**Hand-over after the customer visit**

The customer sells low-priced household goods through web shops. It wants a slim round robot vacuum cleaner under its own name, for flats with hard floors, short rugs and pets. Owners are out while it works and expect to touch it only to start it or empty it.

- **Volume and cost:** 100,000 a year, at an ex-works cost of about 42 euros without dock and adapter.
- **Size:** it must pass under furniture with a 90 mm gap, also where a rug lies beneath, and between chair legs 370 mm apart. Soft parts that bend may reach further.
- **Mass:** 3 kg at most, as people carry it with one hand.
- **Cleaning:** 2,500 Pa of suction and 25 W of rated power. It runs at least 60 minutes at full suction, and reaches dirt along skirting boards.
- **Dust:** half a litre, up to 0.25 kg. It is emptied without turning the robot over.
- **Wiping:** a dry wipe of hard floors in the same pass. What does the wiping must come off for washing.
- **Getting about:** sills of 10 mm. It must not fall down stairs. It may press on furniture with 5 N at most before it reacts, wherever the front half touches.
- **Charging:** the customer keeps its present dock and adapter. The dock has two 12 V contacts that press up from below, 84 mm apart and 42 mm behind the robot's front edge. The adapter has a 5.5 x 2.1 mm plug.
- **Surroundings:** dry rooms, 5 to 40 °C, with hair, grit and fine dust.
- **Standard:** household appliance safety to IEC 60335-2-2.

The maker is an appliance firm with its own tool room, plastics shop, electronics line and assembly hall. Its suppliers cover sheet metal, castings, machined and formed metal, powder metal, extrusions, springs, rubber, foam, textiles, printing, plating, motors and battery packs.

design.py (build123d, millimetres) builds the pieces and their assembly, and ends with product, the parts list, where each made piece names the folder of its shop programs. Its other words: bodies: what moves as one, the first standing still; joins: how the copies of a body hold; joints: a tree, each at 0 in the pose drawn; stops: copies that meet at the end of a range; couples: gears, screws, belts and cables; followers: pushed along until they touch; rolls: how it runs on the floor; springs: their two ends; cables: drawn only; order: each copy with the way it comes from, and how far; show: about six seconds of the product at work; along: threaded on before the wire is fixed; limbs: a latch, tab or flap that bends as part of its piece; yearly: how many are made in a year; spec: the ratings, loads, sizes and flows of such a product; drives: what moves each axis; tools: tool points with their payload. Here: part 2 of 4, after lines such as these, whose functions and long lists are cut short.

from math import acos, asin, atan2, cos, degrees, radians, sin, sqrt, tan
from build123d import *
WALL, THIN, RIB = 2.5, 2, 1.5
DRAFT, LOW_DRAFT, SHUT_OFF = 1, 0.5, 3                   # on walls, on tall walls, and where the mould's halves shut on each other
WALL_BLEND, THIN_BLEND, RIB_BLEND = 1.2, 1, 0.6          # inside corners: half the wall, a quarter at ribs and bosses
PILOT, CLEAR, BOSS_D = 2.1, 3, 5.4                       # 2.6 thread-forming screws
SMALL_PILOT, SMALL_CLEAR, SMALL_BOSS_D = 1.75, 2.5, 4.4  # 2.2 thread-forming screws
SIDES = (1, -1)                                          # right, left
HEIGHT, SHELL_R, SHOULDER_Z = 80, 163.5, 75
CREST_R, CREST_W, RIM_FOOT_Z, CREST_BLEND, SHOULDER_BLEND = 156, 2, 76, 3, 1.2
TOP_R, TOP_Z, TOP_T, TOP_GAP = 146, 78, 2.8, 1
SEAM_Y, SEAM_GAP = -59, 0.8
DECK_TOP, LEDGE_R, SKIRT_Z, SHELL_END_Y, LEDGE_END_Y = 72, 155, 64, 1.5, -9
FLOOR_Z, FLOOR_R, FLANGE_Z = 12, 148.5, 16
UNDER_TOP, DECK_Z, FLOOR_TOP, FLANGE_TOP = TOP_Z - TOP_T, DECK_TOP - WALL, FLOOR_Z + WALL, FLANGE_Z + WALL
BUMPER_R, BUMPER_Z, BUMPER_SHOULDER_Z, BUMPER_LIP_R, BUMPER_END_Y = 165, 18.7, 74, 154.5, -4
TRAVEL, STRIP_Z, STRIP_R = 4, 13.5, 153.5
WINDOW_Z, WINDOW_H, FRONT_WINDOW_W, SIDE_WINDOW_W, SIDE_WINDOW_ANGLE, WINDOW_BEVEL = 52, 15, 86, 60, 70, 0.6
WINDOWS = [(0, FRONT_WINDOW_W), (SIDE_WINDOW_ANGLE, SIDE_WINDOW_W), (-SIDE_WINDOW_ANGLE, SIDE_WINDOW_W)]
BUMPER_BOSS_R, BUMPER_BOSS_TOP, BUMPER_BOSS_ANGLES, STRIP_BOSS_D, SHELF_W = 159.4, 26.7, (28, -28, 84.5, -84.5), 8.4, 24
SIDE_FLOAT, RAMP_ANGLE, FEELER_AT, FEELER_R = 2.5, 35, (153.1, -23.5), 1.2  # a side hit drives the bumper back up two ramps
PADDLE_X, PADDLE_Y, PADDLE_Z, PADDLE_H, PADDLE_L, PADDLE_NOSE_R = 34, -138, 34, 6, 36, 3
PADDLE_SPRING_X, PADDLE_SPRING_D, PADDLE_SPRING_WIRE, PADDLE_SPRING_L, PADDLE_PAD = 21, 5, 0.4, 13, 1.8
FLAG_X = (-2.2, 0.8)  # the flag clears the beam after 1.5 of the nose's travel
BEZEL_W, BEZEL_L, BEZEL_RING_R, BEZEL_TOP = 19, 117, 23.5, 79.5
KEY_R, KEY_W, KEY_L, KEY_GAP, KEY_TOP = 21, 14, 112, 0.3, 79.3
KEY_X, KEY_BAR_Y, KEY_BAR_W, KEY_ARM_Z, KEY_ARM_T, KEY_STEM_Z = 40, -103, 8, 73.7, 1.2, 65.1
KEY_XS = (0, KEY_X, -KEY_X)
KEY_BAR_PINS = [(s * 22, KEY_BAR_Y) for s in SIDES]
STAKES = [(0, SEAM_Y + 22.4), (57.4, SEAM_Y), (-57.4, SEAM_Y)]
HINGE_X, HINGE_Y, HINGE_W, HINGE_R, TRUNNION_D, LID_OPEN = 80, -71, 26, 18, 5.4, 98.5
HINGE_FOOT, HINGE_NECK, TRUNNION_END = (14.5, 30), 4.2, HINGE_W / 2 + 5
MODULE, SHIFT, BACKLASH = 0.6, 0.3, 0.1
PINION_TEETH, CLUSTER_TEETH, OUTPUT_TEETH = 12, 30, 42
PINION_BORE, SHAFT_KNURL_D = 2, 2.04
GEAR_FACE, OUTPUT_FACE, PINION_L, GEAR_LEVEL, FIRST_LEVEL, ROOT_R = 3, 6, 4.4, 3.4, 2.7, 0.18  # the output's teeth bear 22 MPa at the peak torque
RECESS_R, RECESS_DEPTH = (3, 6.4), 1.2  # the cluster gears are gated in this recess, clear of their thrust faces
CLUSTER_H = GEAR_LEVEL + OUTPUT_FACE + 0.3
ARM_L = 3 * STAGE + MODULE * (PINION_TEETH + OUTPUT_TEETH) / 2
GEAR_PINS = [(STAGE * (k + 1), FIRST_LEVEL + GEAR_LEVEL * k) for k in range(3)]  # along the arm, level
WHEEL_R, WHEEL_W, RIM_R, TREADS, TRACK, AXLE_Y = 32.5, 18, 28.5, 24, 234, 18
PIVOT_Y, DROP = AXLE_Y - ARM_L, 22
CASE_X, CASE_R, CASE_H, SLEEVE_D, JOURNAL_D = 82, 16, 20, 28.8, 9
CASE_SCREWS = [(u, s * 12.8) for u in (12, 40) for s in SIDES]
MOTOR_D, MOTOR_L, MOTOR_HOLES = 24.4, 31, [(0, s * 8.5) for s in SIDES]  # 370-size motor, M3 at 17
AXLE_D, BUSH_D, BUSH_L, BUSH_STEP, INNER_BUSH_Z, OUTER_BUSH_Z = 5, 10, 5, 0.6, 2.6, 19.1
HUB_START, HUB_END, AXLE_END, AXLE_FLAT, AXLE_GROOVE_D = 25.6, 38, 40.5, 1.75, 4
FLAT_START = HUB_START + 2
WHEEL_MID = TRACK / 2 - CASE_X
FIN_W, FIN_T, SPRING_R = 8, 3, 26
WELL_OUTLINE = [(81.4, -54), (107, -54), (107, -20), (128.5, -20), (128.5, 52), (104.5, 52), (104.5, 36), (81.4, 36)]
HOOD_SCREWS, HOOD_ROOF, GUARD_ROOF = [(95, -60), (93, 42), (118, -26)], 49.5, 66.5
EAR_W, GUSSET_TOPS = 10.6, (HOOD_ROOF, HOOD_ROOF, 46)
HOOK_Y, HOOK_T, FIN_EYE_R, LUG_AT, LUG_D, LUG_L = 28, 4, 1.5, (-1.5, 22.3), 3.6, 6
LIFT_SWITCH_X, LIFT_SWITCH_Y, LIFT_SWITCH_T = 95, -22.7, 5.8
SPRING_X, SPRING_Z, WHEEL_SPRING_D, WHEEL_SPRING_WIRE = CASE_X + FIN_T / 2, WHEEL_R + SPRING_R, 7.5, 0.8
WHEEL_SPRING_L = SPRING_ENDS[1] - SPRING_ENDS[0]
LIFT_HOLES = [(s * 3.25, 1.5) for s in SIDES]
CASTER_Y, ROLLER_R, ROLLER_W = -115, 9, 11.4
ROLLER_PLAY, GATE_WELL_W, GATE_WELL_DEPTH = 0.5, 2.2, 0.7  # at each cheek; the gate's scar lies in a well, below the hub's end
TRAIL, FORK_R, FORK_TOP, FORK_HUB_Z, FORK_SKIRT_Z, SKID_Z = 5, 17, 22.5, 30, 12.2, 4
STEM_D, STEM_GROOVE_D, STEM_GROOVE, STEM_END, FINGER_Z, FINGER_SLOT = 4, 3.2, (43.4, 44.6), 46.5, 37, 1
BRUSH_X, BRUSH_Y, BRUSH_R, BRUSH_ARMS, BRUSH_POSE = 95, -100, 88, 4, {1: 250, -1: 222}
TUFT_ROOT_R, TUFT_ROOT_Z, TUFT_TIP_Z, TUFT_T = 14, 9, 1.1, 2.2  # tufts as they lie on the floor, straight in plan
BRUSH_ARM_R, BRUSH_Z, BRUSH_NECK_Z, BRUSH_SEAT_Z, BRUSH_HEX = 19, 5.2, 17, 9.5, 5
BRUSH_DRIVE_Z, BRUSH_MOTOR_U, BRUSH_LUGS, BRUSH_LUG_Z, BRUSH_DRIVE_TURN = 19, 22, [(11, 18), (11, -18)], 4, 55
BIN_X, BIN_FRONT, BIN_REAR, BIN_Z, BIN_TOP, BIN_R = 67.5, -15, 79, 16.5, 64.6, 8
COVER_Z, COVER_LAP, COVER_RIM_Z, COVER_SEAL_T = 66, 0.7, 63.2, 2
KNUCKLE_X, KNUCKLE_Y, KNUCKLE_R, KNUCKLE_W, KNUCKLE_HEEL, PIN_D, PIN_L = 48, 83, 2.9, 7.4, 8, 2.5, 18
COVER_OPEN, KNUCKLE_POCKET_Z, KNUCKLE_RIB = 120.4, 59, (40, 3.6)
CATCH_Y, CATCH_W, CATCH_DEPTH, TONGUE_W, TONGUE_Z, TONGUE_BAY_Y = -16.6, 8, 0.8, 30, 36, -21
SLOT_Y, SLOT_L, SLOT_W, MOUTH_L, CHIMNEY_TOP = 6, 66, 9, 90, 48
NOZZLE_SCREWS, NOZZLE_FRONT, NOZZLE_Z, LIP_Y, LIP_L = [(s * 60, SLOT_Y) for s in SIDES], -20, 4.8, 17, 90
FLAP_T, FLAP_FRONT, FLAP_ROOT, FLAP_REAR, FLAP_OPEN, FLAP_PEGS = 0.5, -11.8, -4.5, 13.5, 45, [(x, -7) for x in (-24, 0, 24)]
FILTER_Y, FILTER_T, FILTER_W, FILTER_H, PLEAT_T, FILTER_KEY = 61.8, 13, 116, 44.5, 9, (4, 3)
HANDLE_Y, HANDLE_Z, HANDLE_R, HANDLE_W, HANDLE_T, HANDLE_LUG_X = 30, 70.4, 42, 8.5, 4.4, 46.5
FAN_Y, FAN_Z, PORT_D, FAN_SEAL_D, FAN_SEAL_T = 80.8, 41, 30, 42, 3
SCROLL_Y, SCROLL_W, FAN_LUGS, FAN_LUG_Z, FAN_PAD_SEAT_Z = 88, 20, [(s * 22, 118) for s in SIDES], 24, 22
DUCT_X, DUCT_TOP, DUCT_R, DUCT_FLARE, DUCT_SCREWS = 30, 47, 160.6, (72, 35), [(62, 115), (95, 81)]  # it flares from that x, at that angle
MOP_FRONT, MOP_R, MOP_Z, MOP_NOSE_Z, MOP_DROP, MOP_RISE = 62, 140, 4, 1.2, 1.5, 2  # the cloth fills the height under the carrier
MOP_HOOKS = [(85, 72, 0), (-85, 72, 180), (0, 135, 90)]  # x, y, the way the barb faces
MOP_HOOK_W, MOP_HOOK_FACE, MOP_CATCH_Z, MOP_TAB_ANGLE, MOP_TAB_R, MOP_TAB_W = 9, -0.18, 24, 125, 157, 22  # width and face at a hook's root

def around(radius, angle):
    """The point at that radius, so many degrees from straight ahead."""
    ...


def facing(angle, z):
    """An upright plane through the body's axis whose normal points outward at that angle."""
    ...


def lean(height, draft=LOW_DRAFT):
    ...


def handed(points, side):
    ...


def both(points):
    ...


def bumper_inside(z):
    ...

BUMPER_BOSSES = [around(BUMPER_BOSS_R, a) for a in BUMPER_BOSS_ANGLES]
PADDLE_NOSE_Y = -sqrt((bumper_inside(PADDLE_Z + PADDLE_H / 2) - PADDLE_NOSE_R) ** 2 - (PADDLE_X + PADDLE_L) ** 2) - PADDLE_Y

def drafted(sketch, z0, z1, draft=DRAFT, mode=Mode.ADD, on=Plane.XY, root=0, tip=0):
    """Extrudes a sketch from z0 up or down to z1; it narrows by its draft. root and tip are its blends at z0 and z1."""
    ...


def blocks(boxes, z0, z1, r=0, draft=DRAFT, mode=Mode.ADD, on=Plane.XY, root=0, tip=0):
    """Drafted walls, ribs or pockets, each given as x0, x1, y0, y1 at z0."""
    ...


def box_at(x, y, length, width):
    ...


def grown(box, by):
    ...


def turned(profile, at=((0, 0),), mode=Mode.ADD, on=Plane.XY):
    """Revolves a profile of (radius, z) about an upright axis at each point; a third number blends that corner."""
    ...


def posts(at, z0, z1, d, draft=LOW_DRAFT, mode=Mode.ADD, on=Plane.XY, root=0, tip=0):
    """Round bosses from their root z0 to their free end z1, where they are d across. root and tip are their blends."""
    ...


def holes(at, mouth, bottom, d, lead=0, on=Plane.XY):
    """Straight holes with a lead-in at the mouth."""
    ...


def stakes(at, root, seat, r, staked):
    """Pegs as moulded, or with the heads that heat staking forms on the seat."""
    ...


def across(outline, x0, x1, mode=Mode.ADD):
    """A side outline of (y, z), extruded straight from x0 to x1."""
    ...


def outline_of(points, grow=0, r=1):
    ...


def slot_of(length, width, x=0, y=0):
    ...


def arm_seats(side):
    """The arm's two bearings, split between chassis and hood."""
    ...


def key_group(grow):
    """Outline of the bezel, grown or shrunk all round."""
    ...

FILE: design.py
def make_hinge_arm():
    """A gooseneck that lifts the lid clear of the keys. Its spoke stops on the front panel and bears 30 N at the lid's edge; the robot tips at 12."""
    with BuildPart() as arm:
        top = UNDER_TOP - DECK_TOP
        hub_r, stop = 3, 1.4
        with BuildSketch(mode=Mode.PRIVATE) as neck:
            Circle(HINGE_R)
            Circle(HINGE_R - HINGE_NECK, mode=Mode.SUBTRACT)
            with Locations((0.2 - hub_r, top)):
                Rectangle(2 * HINGE_R, 2 * HINGE_R, align=(Align.MIN, Align.MAX), mode=Mode.INTERSECT)
            heel, toe = HINGE_FOOT
            Polygon((heel, top), (heel, 0.2), (HINGE_R, 0.2), (toe, 0.4), (toe, top), align=None)  # the toe clears the deck when the lid is pressed
            with Locations((stop, 0)):
                Rectangle(hub_r - 0.2 + stop, HINGE_R - 1, align=(Align.MAX, Align.MAX))
            Circle(hub_r)
        for side in SIDES:
            drafted(neck.sketch, 0, side * HINGE_W / 2, 0.7)
            posts([(0, 0)], side * HINGE_W / 2, side * TRUNNION_END, TRUNNION_D - 0.2, DRAFT)
            posts([(0, 0)], side * TRUNNION_END, side * (HINGE_W / 2 - 1), 1.8, DRAFT, Mode.SUBTRACT)
    return arm.part


def oblong_keys(grow):
    with BuildSketch(mode=Mode.PRIVATE) as plan:
        with Locations((0, SEAM_Y)):
            SlotOverall(KEY_L + 2 * grow, KEY_W + 2 * grow)
            Circle(BEZEL_RING_R + KEY_GAP - grow, mode=Mode.SUBTRACT)
        fillet([v for v in plan.vertices() if abs(v.X) < KEY_X], 0.8)
    return plan.sketch


def key_relief(mode):
    """The round key's skirt rises toward its far edge, which dips most."""
    far = SEAM_Y + KEY_R + 1
    across([(SEAM_Y - 8, KEY_ARM_Z), (far, KEY_ARM_Z), (far, KEY_ARM_Z + 0.7)], -KEY_R - 1, KEY_R + 1, mode)


def make_key_frame():
    """Three key caps on flexure arms."""
    with BuildPart() as frame:
        arm_top = KEY_ARM_Z + KEY_ARM_T
        blocks([box_at(0, KEY_BAR_Y, 96, KEY_BAR_W)], DECK_TOP, arm_top, 1.5, 0)
        blocks([(x - 2.5, x + 2.5, KEY_BAR_Y, SEAM_Y) for x in KEY_XS], KEY_ARM_Z, arm_top, 0, 0)
        with BuildSketch(Plane.XZ, mode=Mode.PRIVATE) as dome:
            with BuildLine():
                Polyline((0, KEY_TOP + 0.4), (0, KEY_ARM_Z), (KEY_R, KEY_ARM_Z), (KEY_R - 0.1, KEY_TOP - 0.9), (KEY_R - 0.8, KEY_TOP - 0.4))
                TangentArc((0, KEY_TOP + 0.4), (KEY_R - 0.8, KEY_TOP - 0.4), tangent=(1, 0))
            make_face()
        add(Pos(0, SEAM_Y) * revolve(dome.sketch, Axis.Z, mode=Mode.PRIVATE))
        drafted(oblong_keys(0), KEY_ARM_Z, KEY_TOP - 1.3)
        drafted(oblong_keys(-0.3), KEY_TOP - 1.3, KEY_TOP - 0.6, 30)
        posts([(0, SEAM_Y)], KEY_ARM_Z, KEY_TOP - 2, 2 * (KEY_R - RIB) - 0.2, DRAFT, Mode.SUBTRACT)
        drafted(oblong_keys(-RIB), KEY_ARM_Z, KEY_TOP - 2.3, DRAFT, Mode.SUBTRACT)
        key_relief(Mode.SUBTRACT)
        posts([(x, SEAM_Y) for x in KEY_XS], KEY_TOP - 1.9, KEY_STEM_Z, 2.6)
        holes(KEY_BAR_PINS, DECK_TOP, arm_top, SMALL_BOSS_D + 0.3, 0.3)
    return frame.part


def bezel_notches():
    """Where the keys' arms, and the buzzer's sound, pass under the bezel."""
    return [(-4, 4, SEAM_Y - BEZEL_RING_R - 1, SEAM_Y - KEY_R + 2)] + [(x - 4, x + 4, SEAM_Y - BEZEL_W / 2 - 1, SEAM_Y - KEY_W / 2 + 1) for x in KEY_XS[1:]]


def make_bezel(staked=True):
    with BuildPart() as bezel:
        drafted(key_group(0), DECK_TOP, TOP_Z + 0.2)
        drafted(slot_of(BEZEL_L - 0.4, BEZEL_W - 0.4, 0, SEAM_Y), TOP_Z + 0.2, BEZEL_TOP - 0.5, 45)
        turned([(0, TOP_Z), (BEZEL_RING_R - 0.2, TOP_Z), (BEZEL_RING_R - 0.4, TOP_Z + 0.6), (BEZEL_RING_R - 1.4, BEZEL_TOP), (0, BEZEL_TOP)], [(0, SEAM_Y)])
        posts([(0, SEAM_Y)], BEZEL_TOP, DECK_TOP, 2 * (KEY_R + KEY_GAP), DRAFT, Mode.SUBTRACT)
        drafted(oblong_keys(KEY_GAP + 0.1), BEZEL_TOP, DECK_TOP, DRAFT, Mode.SUBTRACT)
        blocks(bezel_notches(), DECK_TOP, KEY_ARM_Z + KEY_ARM_T + 0.3, 0, SHUT_OFF, Mode.SUBTRACT)
        stakes(STAKES, DECK_TOP, DECK_Z, 1, staked)
    return bezel.part


# Bumper
def bumper_profile(wall):
    """Profile of all that lies inside the bumper's face, less that wall."""
    r = BUMPER_R - wall
    return [(0, BUMPER_Z), (r, BUMPER_Z), (r - lean(BUMPER_SHOULDER_Z - wall * 0.45 - BUMPER_Z), BUMPER_SHOULDER_Z - wall * 0.45), (CREST_R + 1.5 - wall * 0.35, HEIGHT - wall), (0, HEIGHT - wall)]


def behind_bumper():
    return [(BUMPER_END_Y + lean(BUMPER_Z), 0), (BUMPER_END_Y - lean(90 - BUMPER_Z), 90), (200, 90), (200, 0)]


def square(angle):
    """The axis nearest to that direction, along which the mould's slide runs."""
    return 90 * round(angle / 90)


def window_slot(angle, width, grow):
    """A window's outline, seen along its slide."""
    skew, half = angle - square(angle), degrees(asin(width / 2 / BUMPER_R))
    start, end = (BUMPER_R * sin(radians(skew + s * half)) for s in (-1, 1))
    return slot_of(end - start + 2 * grow, WINDOW_H + 2 * grow, (start + end) / 2)


def window_opening(angle, width, mode):
    drafted(window_slot(angle, width, 0.2), BUMPER_R + 1, BUMPER_R - 36, 0.6, mode, facing(square(angle), WINDOW_Z))


def at_boss(angle):
    """Plan on a bumper boss; x points to the wall."""
    return Plane(Location((*around(BUMPER_BOSS_R, angle), 0), square(angle) - 90))


def make_bumper():
    with BuildPart() as bumper:
        *foot, shoulder, crest, top = bumper_profile(0)
        turned([*foot, (*shoulder, SHOULDER_BLEND), (*crest, CREST_BLEND), top])
        chamfer(bumper.edges().filter_by(GeomType.CIRCLE).sort_by(Axis.Z)[0], 0.4)
        with BuildPart(mode=Mode.SUBTRACT):
            *foot, shoulder, crest, top = bumper_profile(WALL)
            turned([*foot, (*shoulder, THIN), (*crest, WALL_BLEND), top])
            posts([(0, 0)], HEIGHT - WALL, HEIGHT, 2 * BUMPER_LIP_R, 0)
            # Screw bosses on shelves that ride on the chassis flange
            with BuildPart(mode=Mode.SUBTRACT):
                shelf, wall_r = BUMPER_Z + WALL, BUMPER_R - WALL
                blocks([box_at(x, y, SHELF_W, 24) for x, y in BUMPER_BOSSES[:2]], BUMPER_Z, shelf + WALL_BLEND, 0, 0)
                blocks([(x - 12, x + 12, y, y + SHELF_W) for x, y in BUMPER_BOSSES[2:]], BUMPER_Z, shelf + WALL_BLEND, 0, 0)
                turned([(0, shelf), (wall_r, shelf, WALL_BLEND), (wall_r, HEIGHT), (0, HEIGHT)], mode=Mode.SUBTRACT)
                for angle in BUMPER_BOSS_ANGLES:
                    drafted(slot_of(BOSS_D + 8, BOSS_D + 0.2, 3.9), BUMPER_BOSS_TOP, BUMPER_Z, on=at_boss(angle))
                posts([(0, 0)], BUMPER_Z, shelf, 2 * BUMPER_LIP_R + 1, 0, Mode.SUBTRACT)
        holes(BUMPER_BOSSES, BUMPER_Z, BUMPER_Z + 6.6, PILOT, 0.3)
        across(behind_bumper(), -200, 200, Mode.SUBTRACT)
        for angle, width in WINDOWS:
            window_opening(angle, width, Mode.SUBTRACT)
        face = bumper.faces().filter_by(GeomType.CONE).sort_by(SortBy.AREA)[-1]
        chamfer([edge for window in face.inner_wires() for edge in window.edges()], WINDOW_BEVEL)
    return bumper.part


def behind_strip():
    """The strip's ends lean, as the mould shuts across them."""
    return [(BUMPER_END_Y + 0.1 - lean(BUMPER_Z, SHUT_OFF), 0), (BUMPER_END_Y + 0.1, BUMPER_Z), (200, BUMPER_Z), (200, 0)]


def make_bumper_strip():
    with BuildPart() as strip:
        inside, floor = bumper_inside(BUMPER_Z), FLANGE_Z - 0.2
        turned([(STRIP_R, STRIP_Z), (BUMPER_R - 0.9, STRIP_Z), (BUMPER_R - 0.3, STRIP_Z + 0.6), (BUMPER_R - 0.2, BUMPER_Z), (inside, BUMPER_Z), (inside - 0.1, floor), (STRIP_R, floor)])
        across(behind_strip(), -200, 200, Mode.SUBTRACT)
        posts(BUMPER_BOSSES, floor, BUMPER_Z, STRIP_BOSS_D - 0.05)
        with BuildSketch(Plane.XY.offset(floor)):  # feelers, which ride on the chassis' ramps
            for (x, y), (u, v) in zip(BUMPER_BOSSES[2:], both([FEELER_AT])):
                with Locations(((x + u) / 2, (y + v) / 2)):
                    SlotCenterToCenter(sqrt((x - u) ** 2 + (y - v) ** 2), 2 * FEELER_R, rotation=degrees(atan2(y - v, x - u)))
        extrude(amount=FLANGE_TOP - floor)
        holes(BUMPER_BOSSES, STRIP_Z, BUMPER_Z - WALL, 5.6)
        holes(BUMPER_BOSSES, STRIP_Z, BUMPER_Z, CLEAR)
    return strip.part


def window_band(inner, outer, mode=Mode.ADD):
    """A ring that follows the bumper's inner wall, from inner to outer beyond it."""
    low, high = WINDOW_Z - 20, WINDOW_Z + 20
    turned([(bumper_inside(low) + inner, low), (bumper_inside(low) + outer, low), (bumper_inside(high) + outer, high), (bumper_inside(high) + inner, high)], mode=mode)


def window(angle, width):
    with BuildPart() as pane:
        window_band(-1.4, 1.4)
        drafted(window_slot(angle, width, -0.2 if angle else -0.05), BUMPER_R, BUMPER_R - 40, 0, Mode.INTERSECT, facing(square(angle), WINDOW_Z))
        with BuildPart():  # flange behind the wall
            window_band(-1.4, 0)
            drafted(window_slot(angle, width, 2.5), BUMPER_R, BUMPER_R - 40, 0, Mode.INTERSECT, facing(square(angle), WINDOW_Z))
    return pane.part


def make_front_window():
    return window(*WINDOWS[0])


def make_right_window():
    return window(*WINDOWS[1])


def make_left_window():
    return window(*WINDOWS[2])


def make_paddle():
    """The nose bears on the bumper, the flag lies in the light barrier; turned over, it serves the left side."""
    with BuildPart() as paddle:
        with BuildSketch() as lever:
            Circle(4.3)
            Polygon((0, -1.8), (PADDLE_SPRING_X + 3, -1.8), (PADDLE_L, PADDLE_NOSE_Y - 1.8), (PADDLE_L, PADDLE_NOSE_Y + 1.8), (PADDLE_SPRING_X + 4, PADDLE_PAD), (0, PADDLE_PAD), align=None)
            with Locations((FLAG_X[0], 0)):
                Rectangle(FLAG_X[1] - FLAG_X[0], 14, align=(Align.MIN, Align.MIN))
            with Locations((PADDLE_L, PADDLE_NOSE_Y)):
                Circle(PADDLE_NOSE_R)
                Circle(1.2, mode=Mode.SUBTRACT)
            Circle(SMALL_BOSS_D / 2 + 0.15, mode=Mode.SUBTRACT)
        extrude(amount=PADDLE_H / 2, both=True)
        blocks([(*FLAG_X, 13, 23)], -0.7, 0.7, 0, 0)
        posts([(PADDLE_SPRING_X, 0)], -1, -PADDLE_PAD - 2.5, 3.4, 5, on=Plane.XZ)  # spring pip
    return paddle.part


def coil(d, wire, length):
    """A spring's envelope at its fitted length"""
    with BuildPart() as spring:
        with BuildSketch():
            Circle(d / 2)
            Circle(d / 2 - wire, mode=Mode.SUBTRACT)
        extrude(amount=length)
    return spring.part


def make_paddle_spring():
    return coil(PADDLE_SPRING_D, PADDLE_SPRING_WIRE, PADDLE_SPRING_L)


# Wheel drive
def teeth_of(count, shift, phase=0):
    """Involute teeth of 20 degrees with full round roots; phase 0 puts a tooth on +x, 0.5 a gap."""
    pitch = MODULE * count / 2
    base, root, tip = pitch * cos(radians(20)), pitch + MODULE * (shift - 1.25), pitch + MODULE * (shift + 0.9)
    involute = lambda r: tan(acos(min(base / r, 1))) - acos(min(base / r, 1))
    at_pitch = (MODULE * (radians(90) + 2 * shift * tan(radians(20))) - BACKLASH / 2) / (2 * pitch)
    half = lambda r: at_pitch + involute(pitch) - involute(r)
    with BuildSketch(mode=Mode.PRIVATE) as wheel:
        with BuildLine():
            for k in range(count):
                mid, step = radians(360 / count) * (k + phase), radians(360 / count)
                point = lambda r, way, turn=0: (r * cos(mid + turn + way * half(r)), r * sin(mid + turn + way * half(r)))
                foot = root + ROOT_R
                knee = max(base, foot)
                for way in SIDES:
                    ThreePointArc(point(knee, way), point((knee + tip) / 2, way), point(tip, way))
                    if knee > foot:
                        Line(point(foot, way), point(knee, way))
                Line(point(tip, -1), point(tip, 1))
                ThreePointArc(point(foot, 1), point(root, 0, step / 2), point(foot, -1, step))
        make_face()
    return wheel.sketch


def make_pinion():
    with BuildPart() as pinion:
        extrude(teeth_of(PINION_TEETH, SHIFT), PINION_L)
        holes([(0, 0)], 0, PINION_L, PINION_BORE, 0.2)
    return pinion.part


def make_cluster_gear():
    with BuildPart() as gear:
        extrude(teeth_of(CLUSTER_TEETH, -SHIFT, 0.5), GEAR_FACE)
        extrude(teeth_of(PINION_TEETH, SHIFT), CLUSTER_H)
        inner, outer = RECESS_R
        turned([(inner, 0), (outer, 0), (outer - 0.3, RECESS_DEPTH), (inner + 0.3, RECESS_DEPTH)], mode=Mode.SUBTRACT)
        holes([(0, 0)], 0, CLUSTER_H, 2.2, 0.2)
    return gear.part


def make_middle_gear():
    """The middle cluster: the same teeth in nylon, so that unlike plastics mesh."""
    return make_cluster_gear()


def make_output_gear():
    with BuildPart() as gear:
        extrude(teeth_of(OUTPUT_TEETH, -SHIFT, 0.5), OUTPUT_FACE)
        hub_end = INNER_BUSH_Z + BUSH_L + 0.2 - FIRST_LEVEL - 3 * GEAR_LEVEL
        web = OUTPUT_FACE - THIN
        posts([(0, 0)], 0, web, 19.2, 4, Mode.SUBTRACT, tip=THIN_BLEND)
        posts([(0, 0)], web, hub_end, 9, root=THIN_BLEND)
        holes([(0, 0)], OUTPUT_FACE, hub_end, AXLE_D - 0.08, 0.3)  # pressed on the axle's knurl
    return gear.part


def arm_outline(r):
    return slot_of(ARM_L + 2 * r, 2 * r, ARM_L / 2)


def bush_seat(mouth, bottom, end, staked):
    """A lead-in, a press of 0.06 down to a shoulder, and a way on for the axle. A collar at the mouth is heat staked into the bush's step."""
    r, grip, out = BUSH_D / 2 - 0.03, (bottom + mouth) / 2, 1 if mouth > bottom else -1
    turned([(0, mouth), (r + 0.15, mouth), (r, grip), (r, bottom + out * BUSH_STEP), (r - 0.4, bottom), (AXLE_D / 2 + 0.5, bottom), (AXLE_D / 2 + 0.3, end), (0, end)],
           [(ARM_L, 0)], Mode.SUBTRACT)
    inner, outer, face = (BUSH_D / 2 - BUSH_STEP, r + 0.3, mouth - out * BUSH_STEP) if staked else (r + 0.15, r + 0.9, mouth + out * BUSH_STEP)
    turned([(inner, mouth), (outer, mouth), (outer - 0.1, face), (inner + 0.1, face)], [(ARM_L, 0)])


def gear_case(side, staked):
    """It swings about the motor's axis. The fin carries the spring and stops the drop; its lug works the lift switch in the last 5 of the wheel's 20."""
    with BuildPart() as case:
        drafted(arm_outline(CASE_R + 0.1), 0, FIN_T, 0)
        drafted(arm_outline(CASE_R + 0.1), FIN_T, CASE_H, 0.6)
        with BuildSketch():
            with Locations((0, side * (CASE_R - 1 + SPRING_R) / 2)):
                Rectangle(FIN_W, SPRING_R - CASE_R + 1)
            with Locations((0, side * SPRING_R)):
                Circle(FIN_W / 2)
                Circle(FIN_EYE_R, mode=Mode.SUBTRACT)
        extrude(amount=FIN_T)
        posts([(LUG_AT[0], side * LUG_AT[1])], FIN_T, FIN_T + LUG_L, LUG_D)
        drafted(arm_outline(CASE_R - 1.8), CASE_H, THIN, 0.6, Mode.SUBTRACT, tip=THIN_BLEND)
        turned([(MOTOR_D / 2 + 0.1, 0, RIB_BLEND), (0, 0), (0, 0.2), (SLEEVE_D / 2, 0.2), (SLEEVE_D / 2 - 0.05, -5), (SLEEVE_D / 2 - 0.5, -5.5), (MOTOR_D / 2 + 0.6, -5.5), (MOTOR_D / 2 + 0.15, -5)])
        holes([(0, 0)], 0, THIN, 6.5)
        holes(MOTOR_HOLES, 0, THIN, 3.2)
        for u, level in GEAR_PINS:
            posts([(u, 0)], THIN, level - 0.1, 4.6, root=RIB_BLEND if level > FIRST_LEVEL else 0)
            grip = min(3.8, level - 0.6)
            turned([(0, level), (1.15, level), (1.01, grip), (1.01, 1), (0, 1)], [(u, 0)], Mode.SUBTRACT)  # the pin is captive between case and cover
        posts([(ARM_L, 0)], THIN, INNER_BUSH_Z + BUSH_L, BUSH_D + 3.6, DRAFT, root=THIN_BLEND)
        bush_seat(INNER_BUSH_Z + BUSH_L, INNER_BUSH_Z, THIN - 0.2, staked)
        posts(CASE_SCREWS, THIN, CASE_H, SMALL_BOSS_D, root=RIB_BLEND)
        posts(CASE_SCREWS, CASE_H, CASE_H - 7, SMALL_PILOT - 0.1, DRAFT * 0.8, Mode.SUBTRACT)
    return case.part


def make_right_gear_case(staked=True):
    return gear_case(1, staked)


def make_left_gear_case(staked=True):
    return gear_case(-1, staked)


def make_gear_cover(staked=True):
    with BuildPart() as cover:
        top = CASE_H + THIN
        drafted(arm_outline(CASE_R), CASE_H, top, 0)
        with BuildSketch(Plane.XY.offset(CASE_H)):  # dust lip, which also locates the cover
            add(arm_outline(CASE_R - 1.95))
            add(arm_outline(CASE_R - 2.95), mode=Mode.SUBTRACT)
            with Locations(CASE_SCREWS):
                Circle(SMALL_BOSS_D / 2 + 0.3, mode=Mode.SUBTRACT)
        extrude(amount=-0.8)
        turned([(0, top), (7, top), (6.9, top + 2.5), (JOURNAL_D / 2, top + 2.5), (JOURNAL_D / 2 - 0.05, top + 6.5), (JOURNAL_D / 2 - 0.5, top + 7), (0, top + 7)])
        turned([(0, CASE_H), (5, CASE_H), (4.9, top + 0.6), (2.7, top + 0.6), (2.6, top + 5.2), (0, top + 5.2)], mode=Mode.SUBTRACT)
        for u, level in GEAR_PINS:
            face, floor = level + CLUSTER_H + 0.2, CASE_H + 1.1
            posts([(u, 0)], CASE_H, face, 4.6, DRAFT)
            turned([(0, face), (1.2, face), (1.025, max(face + 0.4, floor - 3)), (1.025, floor), (0, floor)], [(u, 0)], Mode.SUBTRACT)
        posts([(ARM_L, 0)], top, HUB_START - 0.2, BUSH_D + 3.6)
        posts([(ARM_L, 0)], CASE_H, OUTER_BUSH_Z, BUSH_D + 3.6)
        bush_seat(OUTER_BUSH_Z, OUTER_BUSH_Z + BUSH_L, HUB_START, staked)
        holes(CASE_SCREWS, CASE_H, top, SMALL_CLEAR)
    return cover.part


def make_bush():
    with BuildPart() as bush:
        r, step = BUSH_D / 2, BUSH_STEP
        turned([(AXLE_D / 2, 0), (r - step - 0.15, 0), (r - step, step), (r, step), (r, BUSH_L - step), (r - step, BUSH_L - step), (r - step - 0.15, BUSH_L), (AXLE_D / 2, BUSH_L)])
    return bush.part

def make_axle():
    """Two flats for the wheel and a groove for a DIN 6799 clip of 4. The knurl for the output gear is rolled but not drawn"""
    with BuildPart() as axle:
        r, groove = AXLE_D / 2 - 0.025, HUB_END + 0.1
        turned([(0, INNER_BUSH_Z), (r - 0.4, INNER_BUSH_Z), (r, INNER_BUSH_Z + 0.4), (r, groove), (AXLE_GROOVE_D / 2, groove), (AXLE_GROOVE_D / 2, groove + 0.8),
                (r, groove + 0.8), (r, AXLE_END - 0.4), (r - 0.4, AXLE_END), (0, AXLE_END)])
        blocks([(s * AXLE_FLAT, s * AXLE_D, -AXLE_D, AXLE_D) for s in SIDES], FLAT_START, AXLE_END, 0, 0, Mode.SUBTRACT)
    return axle.part


def rim_profile():
    half = WHEEL_W / 2
    return [(RIM_R - 0.5, WHEEL_MID - half), (RIM_R, WHEEL_MID), (RIM_R - 0.5, WHEEL_MID + half)]


def make_wheel_hub():
    with BuildPart() as hub:
        low, high, web = WHEEL_MID - WHEEL_W / 2, WHEEL_MID + WHEEL_W / 2, THIN / 2
        turned([(0, HUB_START), (4.8, HUB_START), (4.85, low + 1.5), (RIM_R - 2.45, low + 1.5), (RIM_R - 2.4, low), *rim_profile(),
                (RIM_R - 2.4, high), (RIM_R - 2.6, WHEEL_MID + web, THIN_BLEND), (5, WHEEL_MID + web, THIN_BLEND), (4.9, HUB_END), (0, HUB_END)])
        with BuildSketch(mode=Mode.PRIVATE) as spokes:
            with PolarLocations(15.5, 6):
                Rectangle(22.4, RIB)
        drafted(spokes.sketch, WHEEL_MID + web, HUB_END - 0.3)
        with BuildSketch(mode=Mode.PRIVATE) as pockets:  # between the deep spokes of the inner side
            Circle(RIM_R - 2.45)
            Circle(4.85, mode=Mode.SUBTRACT)
            with PolarLocations(15.5, 6):
                Rectangle(22.4, RIB - 0.2, mode=Mode.SUBTRACT)
            fillet(pockets.vertices(), THIN_BLEND + 0.3)
        drafted(pockets.sketch, low + 1.5, WHEEL_MID - web, DRAFT, Mode.SUBTRACT, tip=THIN_BLEND)
        with BuildSketch(mode=Mode.PRIVATE) as bore:
            Circle(AXLE_D / 2 + 0.02)
            Rectangle(2 * AXLE_FLAT + 0.1, 2 * AXLE_D, mode=Mode.INTERSECT)
        drafted(bore.sketch, HUB_START, HUB_END, 0, Mode.SUBTRACT)
        drafted(bore.sketch, HUB_END - 3.4, HUB_END, -DRAFT, Mode.SUBTRACT)
        drafted(bore.sketch, HUB_START + 3.4, HUB_START, -DRAFT, Mode.SUBTRACT)
        holes([(0, 0)], HUB_START, FLAT_START + 0.1, AXLE_D + 0.2, 0.4)
    return hub.part


def make_tyre():
    """A centre rib between two staggered rows of lugs."""
    with BuildPart() as tyre:
        half = WHEEL_W / 2
        turned([*rim_profile(), (WHEEL_R - 1.2, WHEEL_MID + half), (WHEEL_R - 0.2, WHEEL_MID + half - 1.2), (WHEEL_R, WHEEL_MID + 1.2),
                (WHEEL_R, WHEEL_MID - 1.2), (WHEEL_R - 0.2, WHEEL_MID - half + 1.2), (WHEEL_R - 1.2, WHEEL_MID - half)])
        for side in SIDES:
            with BuildSketch(mode=Mode.PRIVATE) as grooves:
                with PolarLocations(WHEEL_R, TREADS, start_angle=side * 90 / TREADS):
                    Rectangle(3.4, 3.2)
            drafted(grooves.sketch, WHEEL_MID + side * half, WHEEL_MID + side * 1.5, DRAFT, Mode.SUBTRACT)
    return tyre.part


def hood_body(side, grow, mode):
    """The hood's room, grown by a wall: a low box over the gear case and a round-topped guard over the wheel."""
    (x0, y0), _, (x1, y1), _, (x2, y2), (x3, _), (_, y3), _ = WELL_OUTLINE
    with BuildPart(mode=Mode.PRIVATE) as body:
        blocks([(side * (x3 - grow), side * (x2 + grow), y1 - grow, y2 + grow)], WHEEL_R, GUARD_ROOF + grow, 0, LOW_DRAFT)
        fillet(body.edges().group_by(Axis.Z)[-1].filter_by(Axis.X), 27 + grow)
        flanks = body.faces().sort_by(Axis.X)
        fillet([edge for flank in (flanks[0], flanks[-1]) for edge in flank.edges().sort_by(Axis.Z)[1:]], THIN_BLEND + grow)
        blocks([(side * (x0 - grow), side * (x1 + grow), y0 - grow, y3 + grow)], WHEEL_R, HOOD_ROOF + grow, 1.3 + grow, LOW_DRAFT, tip=THIN_BLEND + grow)
        if grow == THIN:
            fillet(body.edges(Select.NEW).filter_by_position(Axis.Z, WHEEL_R + 1, GUARD_ROOF), THIN_BLEND)
    add(body.part, mode=mode)


def hook_window(side):
    return box_at(side * (SPRING_X + 0.5), HOOK_Y + HOOK_T + 1.5, 4, 3)


def wheel_hood(side, staked):
    with BuildPart() as hood:
        roof, ears = HOOD_ROOF + THIN, handed(HOOD_SCREWS, side)
        for (x, y), top in zip(ears, GUSSET_TOPS):  # each ear hangs between two gussets, and bears its share of a person's weight
            inward = 1 if y < 0 else -1
            blocks([box_at(x, y, EAR_W, EAR_W)], WHEEL_R, WHEEL_R + 3, 1, 0)
            with BuildPart():
                blocks([box_at(x + s * (EAR_W - THIN) / 2, y, THIN, 2 * EAR_W) for s in SIDES], WHEEL_R + 3, top, 0, LOW_DRAFT)
                across([(y - inward * 4, WHEEL_R + 3), (y + inward * 5.5, WHEEL_R + 3), (y + inward * 5.5, top), (y + inward * 4, top)], -200, 200, Mode.INTERSECT)
        hood_body(side, THIN, Mode.ADD)
        hood_body(side, 0, Mode.SUBTRACT)
        holes(ears, WHEEL_R, WHEEL_R + 1, BOSS_D + 0.2)
        holes(ears, WHEEL_R, WHEEL_R + 3, CLEAR)
        arm_seats(side)
        blocks([box_at(side * (CASE_X + CASE_H - 3), AXLE_Y - 4, 8, 3)], HOOD_ROOF, WHEEL_R + CASE_R)  # carries the robot's weight
        # The fin meets the end of its slot at full drop
        slot_end = PIVOT_Y + FIN_W / 2 / cos(radians(DROP)) + (roof - WHEEL_R) * tan(radians(DROP))
        blocks([(side * (CASE_X - 0.35), side * (CASE_X + FIN_T + 0.6), PIVOT_Y - FIN_W / 2 - 0.4, slot_end)], HOOD_ROOF - THIN_BLEND, roof, 0, 0, Mode.SUBTRACT)
        blocks([box_at(side * (CASE_X + FIN_T + LUG_L / 2), PIVOT_Y + LUG_AT[0], LUG_L + 1, LUG_D + 1)], HOOD_ROOF, roof, 0, 0, Mode.SUBTRACT)  # lets the lug pass at assembly
        # Spring hook, with the window through which its lip is moulded
        x0, x1, y0, y1 = hook_window(side)
        blocks([(x0, x1, HOOK_Y, y0)], roof - 0.5, SPRING_Z + 3.5, 0, LOW_DRAFT)
        blocks([(x0 + 0.5, x1 - 0.5, y0 - 1, y1 - 1.1)], SPRING_Z + 1.5, SPRING_Z + 3.5, 0, 0)
        blocks([(x0, x1, y0, y1 - 0.6)], HOOD_ROOF - THIN_BLEND, roof, 0, 0, Mode.SUBTRACT)
        guard = WELL_OUTLINE[5][0] - 1
        blocks([(side * (SPRING_X + 2), side * guard, HOOK_Y + 0.5, HOOK_Y + 3)], roof, SPRING_Z - 1, 0, LOW_DRAFT)  # buttress, below the spring's loop
        blocks([(side * (SPRING_X + 4.5), side * (SPRING_X + 6.5), LIFT_SWITCH_Y + 9, HOOK_Y + 5.5)], roof, SPRING_Z + 2, 0, LOW_DRAFT, root=THIN_BLEND)
        stakes([(side * LIFT_SWITCH_X + x, LIFT_SWITCH_Y + y) for x, y in LIFT_HOLES], roof, roof + LIFT_SWITCH_T, 0.95, staked)
    return hood.part


def make_right_wheel_hood(staked=True):
    return wheel_hood(1, staked)


def make_left_wheel_hood(staked=True):
    return wheel_hood(-1, staked)


def make_wheel_spring():
    return coil(WHEEL_SPRING_D, WHEEL_SPRING_WIRE, WHEEL_SPRING_L)


# Caster
STEM_HEAD = [(r, FORK_TOP - THIN - z) for r, z in ((0, 1.7), (3.2, 1.7), (3.5, 1.4), (3.5, 0.3), (STEM_D / 2, 0.3))]
STEM_TIP = [(STEM_D / 2, STEM_END - 0.8), (STEM_D / 2 - 0.5, STEM_END), (0, STEM_END)]


def make_caster_fork():
    """It swivels on the stem. Its cheeks slope at 30 degrees and ride up a threshold, so that the roller has only 4 to climb."""
    with BuildPart() as fork:
        skirt, ceiling, bore = FORK_SKIRT_Z, FORK_TOP - THIN, STEM_D / 2 + 0.1
        turned([(bore, ceiling), (FORK_R - 3.5, ceiling), (FORK_R - 1.9, ceiling - 1.6), (FORK_R - 1.7, skirt), (FORK_R, skirt), (FORK_R - 0.2, FORK_TOP - 2.4),
                (FORK_R - 2.6, FORK_TOP), (4, FORK_TOP, THIN_BLEND), (3.9, FORK_HUB_Z), (bore, FORK_HUB_Z)])
        with BuildPart():  # cheeks
            blocks([(s * (ROLLER_W / 2 + ROLLER_PLAY), s * (ROLLER_W / 2 + ROLLER_PLAY + 2.8), -FORK_R, FORK_R) for s in SIDES], ceiling, SKID_Z, 0, LOW_DRAFT, root=THIN_BLEND)
            across([(-14.2, FORK_TOP), (-14.2, skirt), (0, SKID_Z), (TRAIL + 2, SKID_Z), (14.2, skirt), (14.2, FORK_TOP)], -FORK_R, FORK_R, Mode.INTERSECT)
            turned([(0, SKID_Z), (FORK_R - 0.2, SKID_Z), (FORK_R - 0.2, skirt), (FORK_R - 1, FORK_TOP - 3), (FORK_R - 3, FORK_TOP - 1), (0, FORK_TOP - 1)], mode=Mode.INTERSECT)
        holes([(TRAIL, ROLLER_R)], -10, 10, 2.45, on=Plane.YZ)
    return fork.part


def make_caster_roller():
    with BuildPart() as roller:
        half = ROLLER_W / 2
        with BuildSketch(Plane.XZ):
            with BuildLine():
                ThreePointArc((ROLLER_R - 2, -half), (ROLLER_R, 0), (ROLLER_R - 2, half))
                upper = Polyline((ROLLER_R - 2, half), (5.4, half), (5.2, 1), (3.3, 1), (3.1, half), (1.35, half), (1.35, 0))
                mirror(upper, Plane.XZ)
            make_face()
        revolve(axis=Axis.Z)
        blocks([(0, 4, -GATE_WELL_W / 2, GATE_WELL_W / 2)], half, half - GATE_WELL_DEPTH, 0, 10, Mode.SUBTRACT)
    return roller.part


def make_caster_stem():
    with BuildPart() as stem:
        r, (low, high) = STEM_D / 2, STEM_GROOVE
        turned([*STEM_HEAD, (r, low), (STEM_GROOVE_D / 2, low), (STEM_GROOVE_D / 2, high), (r, high), *STEM_TIP])
    return stem.part


# Side brushes
def droop(r):
    """Height of a tuft's middle at that radius."""
    return TUFT_TIP_Z + (TUFT_ROOT_Z - TUFT_TIP_Z) * ((BRUSH_R - max(r, TUFT_ROOT_R)) / (BRUSH_R - TUFT_ROOT_R)) ** 2


def drooping_band(above, below, mode=Mode.ADD):
    """The ring that a tuft sweeps, so far above and below its middle."""
    radii = (TUFT_ROOT_R, (TUFT_ROOT_R + BRUSH_R) / 2, BRUSH_R)
    with BuildSketch(Plane.XZ, mode=Mode.PRIVATE) as band:
        with BuildLine():
            for lift in (above, -below):
                ThreePointArc(*[(r, droop(r) + lift) for r in radii])
            Line((BRUSH_R, TUFT_TIP_Z + above), (BRUSH_R, TUFT_TIP_Z - below))
            Polyline((TUFT_ROOT_R, TUFT_ROOT_Z + above), (0, TUFT_ROOT_Z + above), (0, TUFT_ROOT_Z - below), (TUFT_ROOT_R, TUFT_ROOT_Z - below))
        make_face()
    add(Rot(Z=45) * revolve(band.sketch, Axis.Z, mode=Mode.PRIVATE), mode=mode)


def make_tuft():
    with BuildPart() as tuft:
        with BuildSketch():
            Polygon((TUFT_ROOT_R - 2, -2.2), (BRUSH_R - 0.2, -4), (BRUSH_R - 0.2, 4), (TUFT_ROOT_R - 2, 2.2), align=None)
            for y in (-2.4, -0.8, 0.8, 2.4):  # the strands part toward the tip
                Polygon((48, y * 0.8), (BRUSH_R, y - 0.15), (BRUSH_R, y + 0.15), align=None, mode=Mode.SUBTRACT)
        extrude(amount=FLOOR_Z)
        drooping_band(TUFT_T / 2, TUFT_T / 2, Mode.INTERSECT)
    return tuft.part


def brush_tufts():
    return [Rot(Z=k * 360 / BRUSH_ARMS) for k in range(BRUSH_ARMS)]


def make_brush_hub():
    with BuildPart() as hub:
        with BuildSketch():
            for k in range(BRUSH_ARMS // 2):
                RectangleRounded(2 * BRUSH_ARM_R, 8.4, 1, rotation=k * 360 / BRUSH_ARMS)
        extrude(amount=FLOOR_Z)
        drooping_band(2.3, 2.3, Mode.INTERSECT)
        turned([(0, BRUSH_Z), (7, BRUSH_Z), (11, TUFT_ROOT_Z - 1), (11, TUFT_ROOT_Z + 1), (10, TUFT_ROOT_Z + 2.4), (5.1, TUFT_ROOT_Z + 2.4), (5, BRUSH_NECK_Z), (0, BRUSH_NECK_Z)])
        with BuildSketch(Plane.XY.offset(BRUSH_SEAT_Z)):
            RegularPolygon(BRUSH_HEX / 2 + 0.03, 6, major_radius=False)
        extrude(amount=BRUSH_NECK_Z - BRUSH_SEAT_Z, mode=Mode.SUBTRACT)
        holes([(0, 0)], BRUSH_Z, BRUSH_SEAT_Z - 1.5, 5)
        holes([(0, 0)], BRUSH_Z, BRUSH_SEAT_Z, SMALL_CLEAR)
        tuft = make_tuft()
        add([turn * tuft for turn in brush_tufts()], mode=Mode.SUBTRACT)
    return hub.part


def washer(outer, inner, thickness):
    with BuildPart() as ring:
        with BuildSketch():
            Circle(outer / 2)
            Circle(inner / 2, mode=Mode.SUBTRACT)
        extrude(amount=thickness)
    return ring.part


def make_felt_washer():
    return washer(13, 6, BRUSH_DRIVE_Z - BRUSH_NECK_Z)


# Air path: nozzle, bin, filter and exhaust
def make_nozzle():
    with BuildPart() as nozzle:
        under = FLOOR_Z - WALL
        blocks([(-66, 66, NOZZLE_FRONT, LIP_Y + 5)], FLOOR_Z, under, 12, 2)
        # A sloping front and five skids lift the mouth over thresholds
        blocks([(x - RIB / 2, x + RIB / 2, NOZZLE_FRONT + 2, SLOT_Y - SLOT_W / 2 - 2) for x in range(-40, 41, 20)], under, NOZZLE_Z)
        across([(NOZZLE_FRONT - 1, FLOOR_Z - 0.8), (SLOT_Y - SLOT_W / 2 - 2, NOZZLE_Z), (NOZZLE_FRONT - 1, NOZZLE_Z)], -70, 70, Mode.SUBTRACT)
        blocks([box_at(0, SLOT_Y, SLOT_L + 4, SLOT_W + 4)], FLOOR_Z, FLOOR_TOP, 5, 0)
        # A shallow mouth gathers the dirt under the throat
        blocks([box_at(0, SLOT_Y, MOUTH_L + 6, SLOT_W + 7)], under, NOZZLE_Z, 7, 10)
        blocks([box_at(0, SLOT_Y, MOUTH_L, SLOT_W + 1)], NOZZLE_Z, under, 4, 5, Mode.SUBTRACT)
        blocks([box_at(0, SLOT_Y, SLOT_L, SLOT_W)], under, FLOOR_TOP, 3, DRAFT, Mode.SUBTRACT)
        posts(NOZZLE_SCREWS, under, NOZZLE_Z, SMALL_BOSS_D + 0.4, 5)
        holes(NOZZLE_SCREWS, FLOOR_Z, NOZZLE_Z + 1.1, SMALL_PILOT, 0.3)
        blocks([box_at(0, LIP_Y, LIP_L + 0.4, 1.6)], under, FLOOR_Z, 0, 0, Mode.SUBTRACT)
        blocks([box_at(0, LIP_Y, LIP_L + 3.4, 4.4)], FLOOR_Z - 1, FLOOR_Z, 0, 0, Mode.SUBTRACT)
    return nozzle.part


def make_nozzle_lip():
    """A squeegee behind the slot; its head is trapped between nozzle and chassis."""
    with BuildPart() as lip:
        blocks([box_at(0, 0, LIP_L + 3, 4)], 0, -1, 0, 0)
        blocks([box_at(0, 0, LIP_L, 1.4)], -1, -FLOOR_Z, 0, 1.5)
    return lip.part


def make_inlet_seal():
    """Soft open-cell foam, squeezed by a third; it pushes the bin up with about 2 N."""
    with BuildPart() as seal:
        with BuildSketch():
            RectangleRounded(SLOT_L + 12, SLOT_W + 12, 9)
            RectangleRounded(SLOT_L + 2, SLOT_W + 2, 4, mode=Mode.SUBTRACT)
        extrude(amount=3)
    return seal.part


def chimney(grow, mode, front=SLOT_Y - SLOT_W / 2 - 0.5):
    x0, x1, _, y1 = grown(box_at(0, SLOT_Y, SLOT_L + 1, SLOT_W + 1), grow)
    blocks([(x0, x1, front, y1)], BIN_Z, CHIMNEY_TOP, 3 + grow, LOW_DRAFT, mode)


def bin_recess(grow, mode):
    """Open to the front: the finger's room behind the latch, and the way for the well's keys."""
    blocks([grown((-SLOT_L / 2 - 0.5, SLOT_L / 2 + 0.5, BIN_FRONT - 8, SLOT_Y - SLOT_W / 2 - 3.5), grow)], BIN_Z, CHIMNEY_TOP - THIN + grow, 2 + grow, LOW_DRAFT, mode, tip=THIN_BLEND + grow)


def knuckle_holes(reach, d, mode):
    for side in SIDES:
        posts([(KNUCKLE_Y, COVER_Z)], side * (KNUCKLE_X - PIN_L / 2), side * (KNUCKLE_X + PIN_L / 2 + reach), d, 0, mode, Plane.YZ)


def bin_room(wall, mode):
    blocks([(wall - BIN_X, BIN_X - wall, BIN_FRONT + wall, BIN_REAR - wall)], BIN_TOP, BIN_Z + wall, BIN_R - wall, LOW_DRAFT, mode)


def make_bin(staked=True):
    with BuildPart() as dust_bin:
        bin_room(0, Mode.ADD)
        chamfer(dust_bin.edges().group_by(Axis.Z)[0], 1.6)
        blocks([(-CATCH_W / 2 - 2, CATCH_W / 2 + 2, CATCH_Y, BIN_FRONT + 1)], BIN_TOP, CHIMNEY_TOP - THIN, 0, LOW_DRAFT)  # the latch catches under this pad
        # Two pairs of lugs for the cover's hinge pins
        lugs = [(s * KNUCKLE_X + t * (KNUCKLE_W / 2 + 0.3), s * KNUCKLE_X + t * PIN_L / 2) for s in SIDES for t in SIDES]
        with BuildPart():
            with BuildSketch(Plane.YZ):
                with Locations((KNUCKLE_Y, COVER_Z)):
                    Circle(KNUCKLE_R)
                y, z = KNUCKLE_Y + KNUCKLE_R * sin(radians(45)), COVER_Z - KNUCKLE_R * cos(radians(45))
                Polygon((BIN_REAR - 1, z - y + BIN_REAR - 1), (y, z), (KNUCKLE_Y - KNUCKLE_R, COVER_Z), (KNUCKLE_Y - KNUCKLE_R, BIN_TOP), (BIN_REAR - 1, BIN_TOP), align=None)
            extrude(amount=BIN_X, both=True)
            with BuildPart(mode=Mode.INTERSECT):
                for top, draft in ((COVER_Z + KNUCKLE_R + 0.1, 0), (BIN_Z + 30, LOW_DRAFT)):
                    blocks([(*xs, BIN_REAR - 5, KNUCKLE_Y + 5) for xs in lugs], COVER_Z, top, 0, draft)
        knuckle_holes(0, PIN_D - 0.05, Mode.SUBTRACT)
        with BuildPart(mode=Mode.SUBTRACT) as room:
            bin_room(THIN, Mode.ADD)
            # Rails that hold the filter's seal against the rear wall, round the port; a reversed filter stays on them by its keys
            rails = [(s * (FILTER_W / 2 - 3), s * BIN_X, FILTER_Y - 1.9, FILTER_Y) for s in SIDES]
            blocks(rails, BIN_Z + THIN, BIN_TOP - 6, 0, LOW_DRAFT, Mode.SUBTRACT)
            rails = [(s * (FILTER_W / 2 + 0.2), s * (FILTER_W / 2 + 2.1), FILTER_Y - 1.5, FILTER_Y + FILTER_T - FILTER_KEY[1] - 1) for s in SIDES]
            blocks(rails, BIN_Z + THIN, BIN_TOP - 6, 0, LOW_DRAFT, Mode.SUBTRACT)
            # The dirt rises through a chimney, which a flap closes
            chimney(THIN, Mode.SUBTRACT, BIN_FRONT - 8)
            # All the room's corners are blended, but those in which the filter seats
            seat = lambda edge: abs(edge.center().X) < FILTER_W / 2 + 1.5 and abs(edge.center().Y - FILTER_Y - 4) < 6.5
            corners = [edge for edge in room.edges() if not edge.is_interior and edge.center().Z < BIN_TOP - 7 and not seat(edge)]
            fillet(corners, THIN_BLEND)
        stakes(FLAP_PEGS, CHIMNEY_TOP, CHIMNEY_TOP + FLAP_T, 1.5, staked)
        chimney(0, Mode.SUBTRACT)
        bin_recess(0, Mode.SUBTRACT)
        blocks([box_at(s * 50, BIN_FRONT + 2.8, THIN, 3.6) for s in SIDES], BIN_Z + THIN, COVER_RIM_Z, 0, LOW_DRAFT)  # the cover's stops
        holes([(0, FAN_Z)], -BIN_REAR, 4 - BIN_REAR, PORT_D, on=Plane.XZ)
    return dust_bin.part


def bin_ring(outer, inner):
    """A band that follows the bin's rim, between two insets."""
    with BuildSketch(mode=Mode.PRIVATE) as band:
        with Locations((0, (BIN_FRONT + BIN_REAR) / 2)):
            for inset, mode in ((outer, Mode.ADD), (inner, Mode.SUBTRACT)):
                RectangleRounded(2 * (BIN_X - inset), BIN_REAR - BIN_FRONT - 2 * inset, BIN_R - inset, mode=mode)
    return band.sketch


BARB_Y, BARB_Z = CATCH_Y + lean(BIN_TOP - CHIMNEY_TOP + THIN) + CATCH_DEPTH, CHIMNEY_TOP - THIN - 0.15


def barb_window(mode):
    """The way of the blade that moulds the barb's face. It leans on the three sides where it shuts on the core."""
    top, face = COVER_Z + THIN, CATCH_Y - 0.65
    with BuildPart(mode=Mode.PRIVATE) as blade:
        blocks([grown((-CATCH_W / 2, CATCH_W / 2, face - 1, BARB_Y), lean(top - BARB_Z, SHUT_OFF) + 0.05)], top, BARB_Z, 0, SHUT_OFF)
        across([(face - lean(top - BARB_Z, LOW_DRAFT), top), (face, BARB_Z), (0, BARB_Z), (0, top)], -TONGUE_W, TONGUE_W, Mode.INTERSECT)
    add(blade.part, mode=mode)


def make_bin_cover():
    """Hinged at the rear. A finger behind its one latch frees it with about 9 N, well under half of what the latch bears, and swings it open."""
    with BuildPart() as cover:
        top, inside = COVER_Z + THIN, CATCH_Y - 0.2
        blocks([grown((-BIN_X, BIN_X, BIN_FRONT, BIN_REAR), COVER_LAP)], COVER_Z, top, BIN_R + COVER_LAP, 0)
        drafted(bin_ring(THIN + 0.15, THIN + 1.55), COVER_Z, COVER_RIM_Z, 0)  # plug rim
        # Two wedges push the filter's top home and hold it down
        filter_top = BIN_Z + THIN + FILTER_H + 0.2
        with BuildPart():
            blocks([(s * 30 - 1, s * 30 + 1, FILTER_Y - 6, FILTER_Y + FILTER_T) for s in SIDES], COVER_Z, filter_top - 4)
            across([(FILTER_Y - 6, COVER_Z), (FILTER_Y - 3, filter_top - 4), (FILTER_Y - 1.3, filter_top - 4), (FILTER_Y, filter_top - 1.6), (FILTER_Y, filter_top),
                    (FILTER_Y + FILTER_T, filter_top), (FILTER_Y + FILTER_T, COVER_Z)], -BIN_X, BIN_X, Mode.INTERSECT)
        # Latch
        blocks([(-TONGUE_W / 2, TONGUE_W / 2, inside - 2.3, BIN_FRONT)], COVER_Z, top, 0, 0)
        blocks([(-TONGUE_W / 2, TONGUE_W / 2, inside - 2.3, inside)], COVER_Z, TONGUE_Z, 0, LOW_DRAFT)
        across([(inside - 1, BARB_Z), (inside - 1, BARB_Z - 4.5), (BARB_Y, BARB_Z - 0.5), (BARB_Y, BARB_Z)], -CATCH_W / 2, CATCH_W / 2)
        barb_window(Mode.SUBTRACT)
        for y0, y1, root, tip in ((inside - 2.3, BIN_FRONT + 4.3, top, top + 3), (BIN_FRONT + 3, HANDLE_Y, COVER_Z, COVER_RIM_Z)):  # ribs keep its root from giving
            blocks([(s * (TONGUE_W / 2 - 1.8), s * TONGUE_W / 2, y0, y1) for s in SIDES] + [(s * 9, s * (9 + RIB), y0, y1 - 0.3) for s in SIDES], root, tip)
        # Knuckles; their heels stop the open cover on the bin's wall
        blocks([(s * KNUCKLE_X - KNUCKLE_W / 2, s * KNUCKLE_X + KNUCKLE_W / 2, BIN_REAR, KNUCKLE_Y + KNUCKLE_HEEL) for s in SIDES], COVER_Z, top, 0, 0)
        for side in SIDES:
            posts([(KNUCKLE_Y, COVER_Z)], side * KNUCKLE_X - KNUCKLE_W / 2, side * KNUCKLE_X + KNUCKLE_W / 2, 2 * KNUCKLE_R, 0, on=Plane.YZ)
        (length, height), heel = KNUCKLE_RIB, KNUCKLE_Y + KNUCKLE_HEEL
        with BuildPart():  # two ribs carry each knuckle into the plate
            blocks([box_at(s * KNUCKLE_X + t * (KNUCKLE_W - RIB - 0.2) / 2, KNUCKLE_Y, RIB + 0.2, 2 * length) for s in SIDES for t in SIDES], top, top + height)
            across([(KNUCKLE_Y - length, top), (heel, top), (heel - 0.1, top + 1), (KNUCKLE_Y + 2, top + height), (BIN_REAR - 8, top + height), (KNUCKLE_Y - length + 0.1, top + 1)],
                   -BIN_X, BIN_X, Mode.INTERSECT)
        knuckle_holes(0, PIN_D + 0.25, Mode.SUBTRACT)
        for side in SIDES:  # handle lugs
            blocks([(side * (HANDLE_R + 0.3), side * HANDLE_LUG_X, HANDLE_Y - 4, HANDLE_Y + 4)], top, HANDLE_Z + 2.8, 0, LOW_DRAFT)
            holes([(HANDLE_Y, HANDLE_Z)], side * HANDLE_LUG_X, side * HANDLE_R, SMALL_PILOT, on=Plane.YZ)
    return cover.part


def make_cover_seal():
    """Soft foam, squeezed by 30% on the bin's rim."""
    with BuildPart() as seal:
        extrude(bin_ring(-COVER_LAP - 0.2, THIN + 0.15), COVER_SEAL_T)
    return seal.part


def make_bin_handle():
    with BuildPart() as handle:
        with BuildSketch():
            Circle(HANDLE_R)
            Circle(HANDLE_R - HANDLE_W, mode=Mode.SUBTRACT)
            Rectangle(3 * HANDLE_R, 2 * HANDLE_R, align=(Align.CENTER, Align.MIN), mode=Mode.INTERSECT)
        extrude(amount=HANDLE_T / 2, both=True)
        chamfer(handle.edges().filter_by(GeomType.CIRCLE), 0.8)
        blocks([box_at(0, HANDLE_R - HANDLE_W, 20, 8)], -1.2, 1.2, 3, 0)  # a nail goes under this lip
        for side in SIDES:
            posts([(0, 0)], side * (HANDLE_R - HANDLE_W - 0.3), side * (HANDLE_R + 0.05), HANDLE_T + 0.2, 0, on=Plane.YZ)
            holes([(0, 0)], side * (HANDLE_R + 0.05), side * (HANDLE_R - 5), 2.4, 0.2, Plane.YZ)  # it swings on the tips of two screws
    return handle.part


def make_flap():
    """About 100 Pa lift it clear of the chimney."""
    with BuildPart() as flap:
        with BuildSketch():
            with Locations((0, (FLAP_FRONT + FLAP_REAR) / 2)):
                RectangleRounded(SLOT_L + 5, FLAP_REAR - FLAP_FRONT, 2)
            with Locations(FLAP_PEGS):
                Circle(1.55, mode=Mode.SUBTRACT)
        extrude(amount=FLAP_T)
    return flap.part


def make_filter_frame():
    """Its grille is the coarse screen ahead of the pleats. The keys on its seal side pass behind the bin's rails."""
    with BuildPart() as frame:
        reach, thickness = FILTER_KEY
        blocks([box_at(0, 0, FILTER_W + 2 * reach, FILTER_H - 6)], FILTER_T, FILTER_T - thickness, 1.5, 0)
        blocks([box_at(0, 0, FILTER_W, FILTER_H)], FILTER_T, 0, 1.5, LOW_DRAFT)
        blocks([box_at(0, 0, FILTER_W - 2 * THIN, FILTER_H - 2 * THIN)], FILTER_T, RIB, 0.5, LOW_DRAFT, Mode.SUBTRACT)
        with BuildSketch():
            with GridLocations(7, 13.6, 16, 3):
                Rectangle(5.5, 12)
        extrude(amount=RIB, mode=Mode.SUBTRACT)
    return frame.part


def make_filter_seal():
    """Soft foam, squeezed by 28 to 40% on the bin's drafted wall, above the floor's blend."""
    with BuildPart() as seal:
        with BuildSketch():
            RectangleRounded(FILTER_W, FILTER_H - 2 * THIN_BLEND, 1.5)
            RectangleRounded(FILTER_W - 10, FILTER_H - 10, 2, mode=Mode.SUBTRACT)
        extrude(amount=3)
    return seal.part


def make_blower_seal():
    return washer(FAN_SEAL_D, PORT_D + 1, FAN_SEAL_T)


def make_blower_pad():
    """Squeezed from 2.5 to 2."""
    return washer(11, SMALL_BOSS_D + 0.3, 2.5)


def make_battery_pad():
    with BuildPart() as pad:
        with BuildSketch():
            RectangleRounded(56, 16, 2)
        extrude(amount=2)
    return pad.part


def duct_plan(grow):
    front, rear, (knee, angle), end = SCROLL_Y - 0.3, SCROLL_Y + SCROLL_W + 0.3, DUCT_FLARE, 150
    return outline_of([(DUCT_X + THIN, front), (end, front), (end, rear + (end - knee) * tan(radians(angle))), (knee, rear), (DUCT_X + THIN, rear)], grow, 1.3 + grow)


def duct_body(grow, mode):
    drafted(duct_plan(grow), FLANGE_TOP, DUCT_TOP - THIN + grow, LOW_DRAFT, mode, tip=THIN_BLEND + grow)


def duct_inlet(mode):
    """The notch that fits over the blower's outlet."""
    top = FAN_Z - 8.7
    room = 0.2 + lean(top - FLANGE_TOP, SHUT_OFF)
    blocks([(DUCT_X - 1, DUCT_X + 4, SCROLL_Y - room, SCROLL_Y + SCROLL_W + room)], FLANGE_TOP, top, 0, SHUT_OFF, mode)


def duct_outlet():
    """The duct ends just inside the shell; its mouth leans, as the mould shuts across it."""
    turned([(0, FLANGE_TOP), (DUCT_R, FLANGE_TOP), (DUCT_R - lean(DUCT_TOP - FLANGE_TOP, SHUT_OFF), DUCT_TOP), (0, DUCT_TOP)], mode=Mode.INTERSECT)


def make_exhaust_duct():
    with BuildPart() as duct:
        posts(DUCT_SCREWS, FLANGE_TOP, FLANGE_TOP + 3, 11, 0)
        duct_body(THIN, Mode.ADD)
        duct_body(0, Mode.SUBTRACT)
        duct_outlet()
        duct_inlet(Mode.SUBTRACT)
        holes(DUCT_SCREWS, FLANGE_TOP, FLANGE_TOP + 1, SMALL_BOSS_D + 0.2)
        holes(DUCT_SCREWS, FLANGE_TOP, FLANGE_TOP + 3, SMALL_CLEAR)
    return duct.part


# Mop
def mop_outline(radius, front):
    with BuildSketch(mode=Mode.PRIVATE) as plan:
        Circle(radius)
        with Locations((0, front)):
            Rectangle(3 * MOP_R, MOP_R, align=(Align.CENTER, Align.MIN), mode=Mode.INTERSECT)
        fillet(plan.vertices(), 8 + radius - MOP_R)
    return plan.sketch


def hook_windows(z1, mode):
    """The ways of the blades that mould the mop's barbs; they taper with the hooks, as they shut on the other half."""
    back = -2 if z1 > FLOOR_Z else MOP_HOOK_FACE - lean(WALL, SHUT_OFF)
    for x, y, turn in MOP_HOOKS:
        blocks([(back, 2.8, -MOP_HOOK_W / 2, MOP_HOOK_W / 2)], MOP_Z, z1, 0, SHUT_OFF, mode, Plane(Location((x, y, 0), turn)))


MOP_BARB_Z = MOP_CATCH_Z + MOP_DROP + 0.8
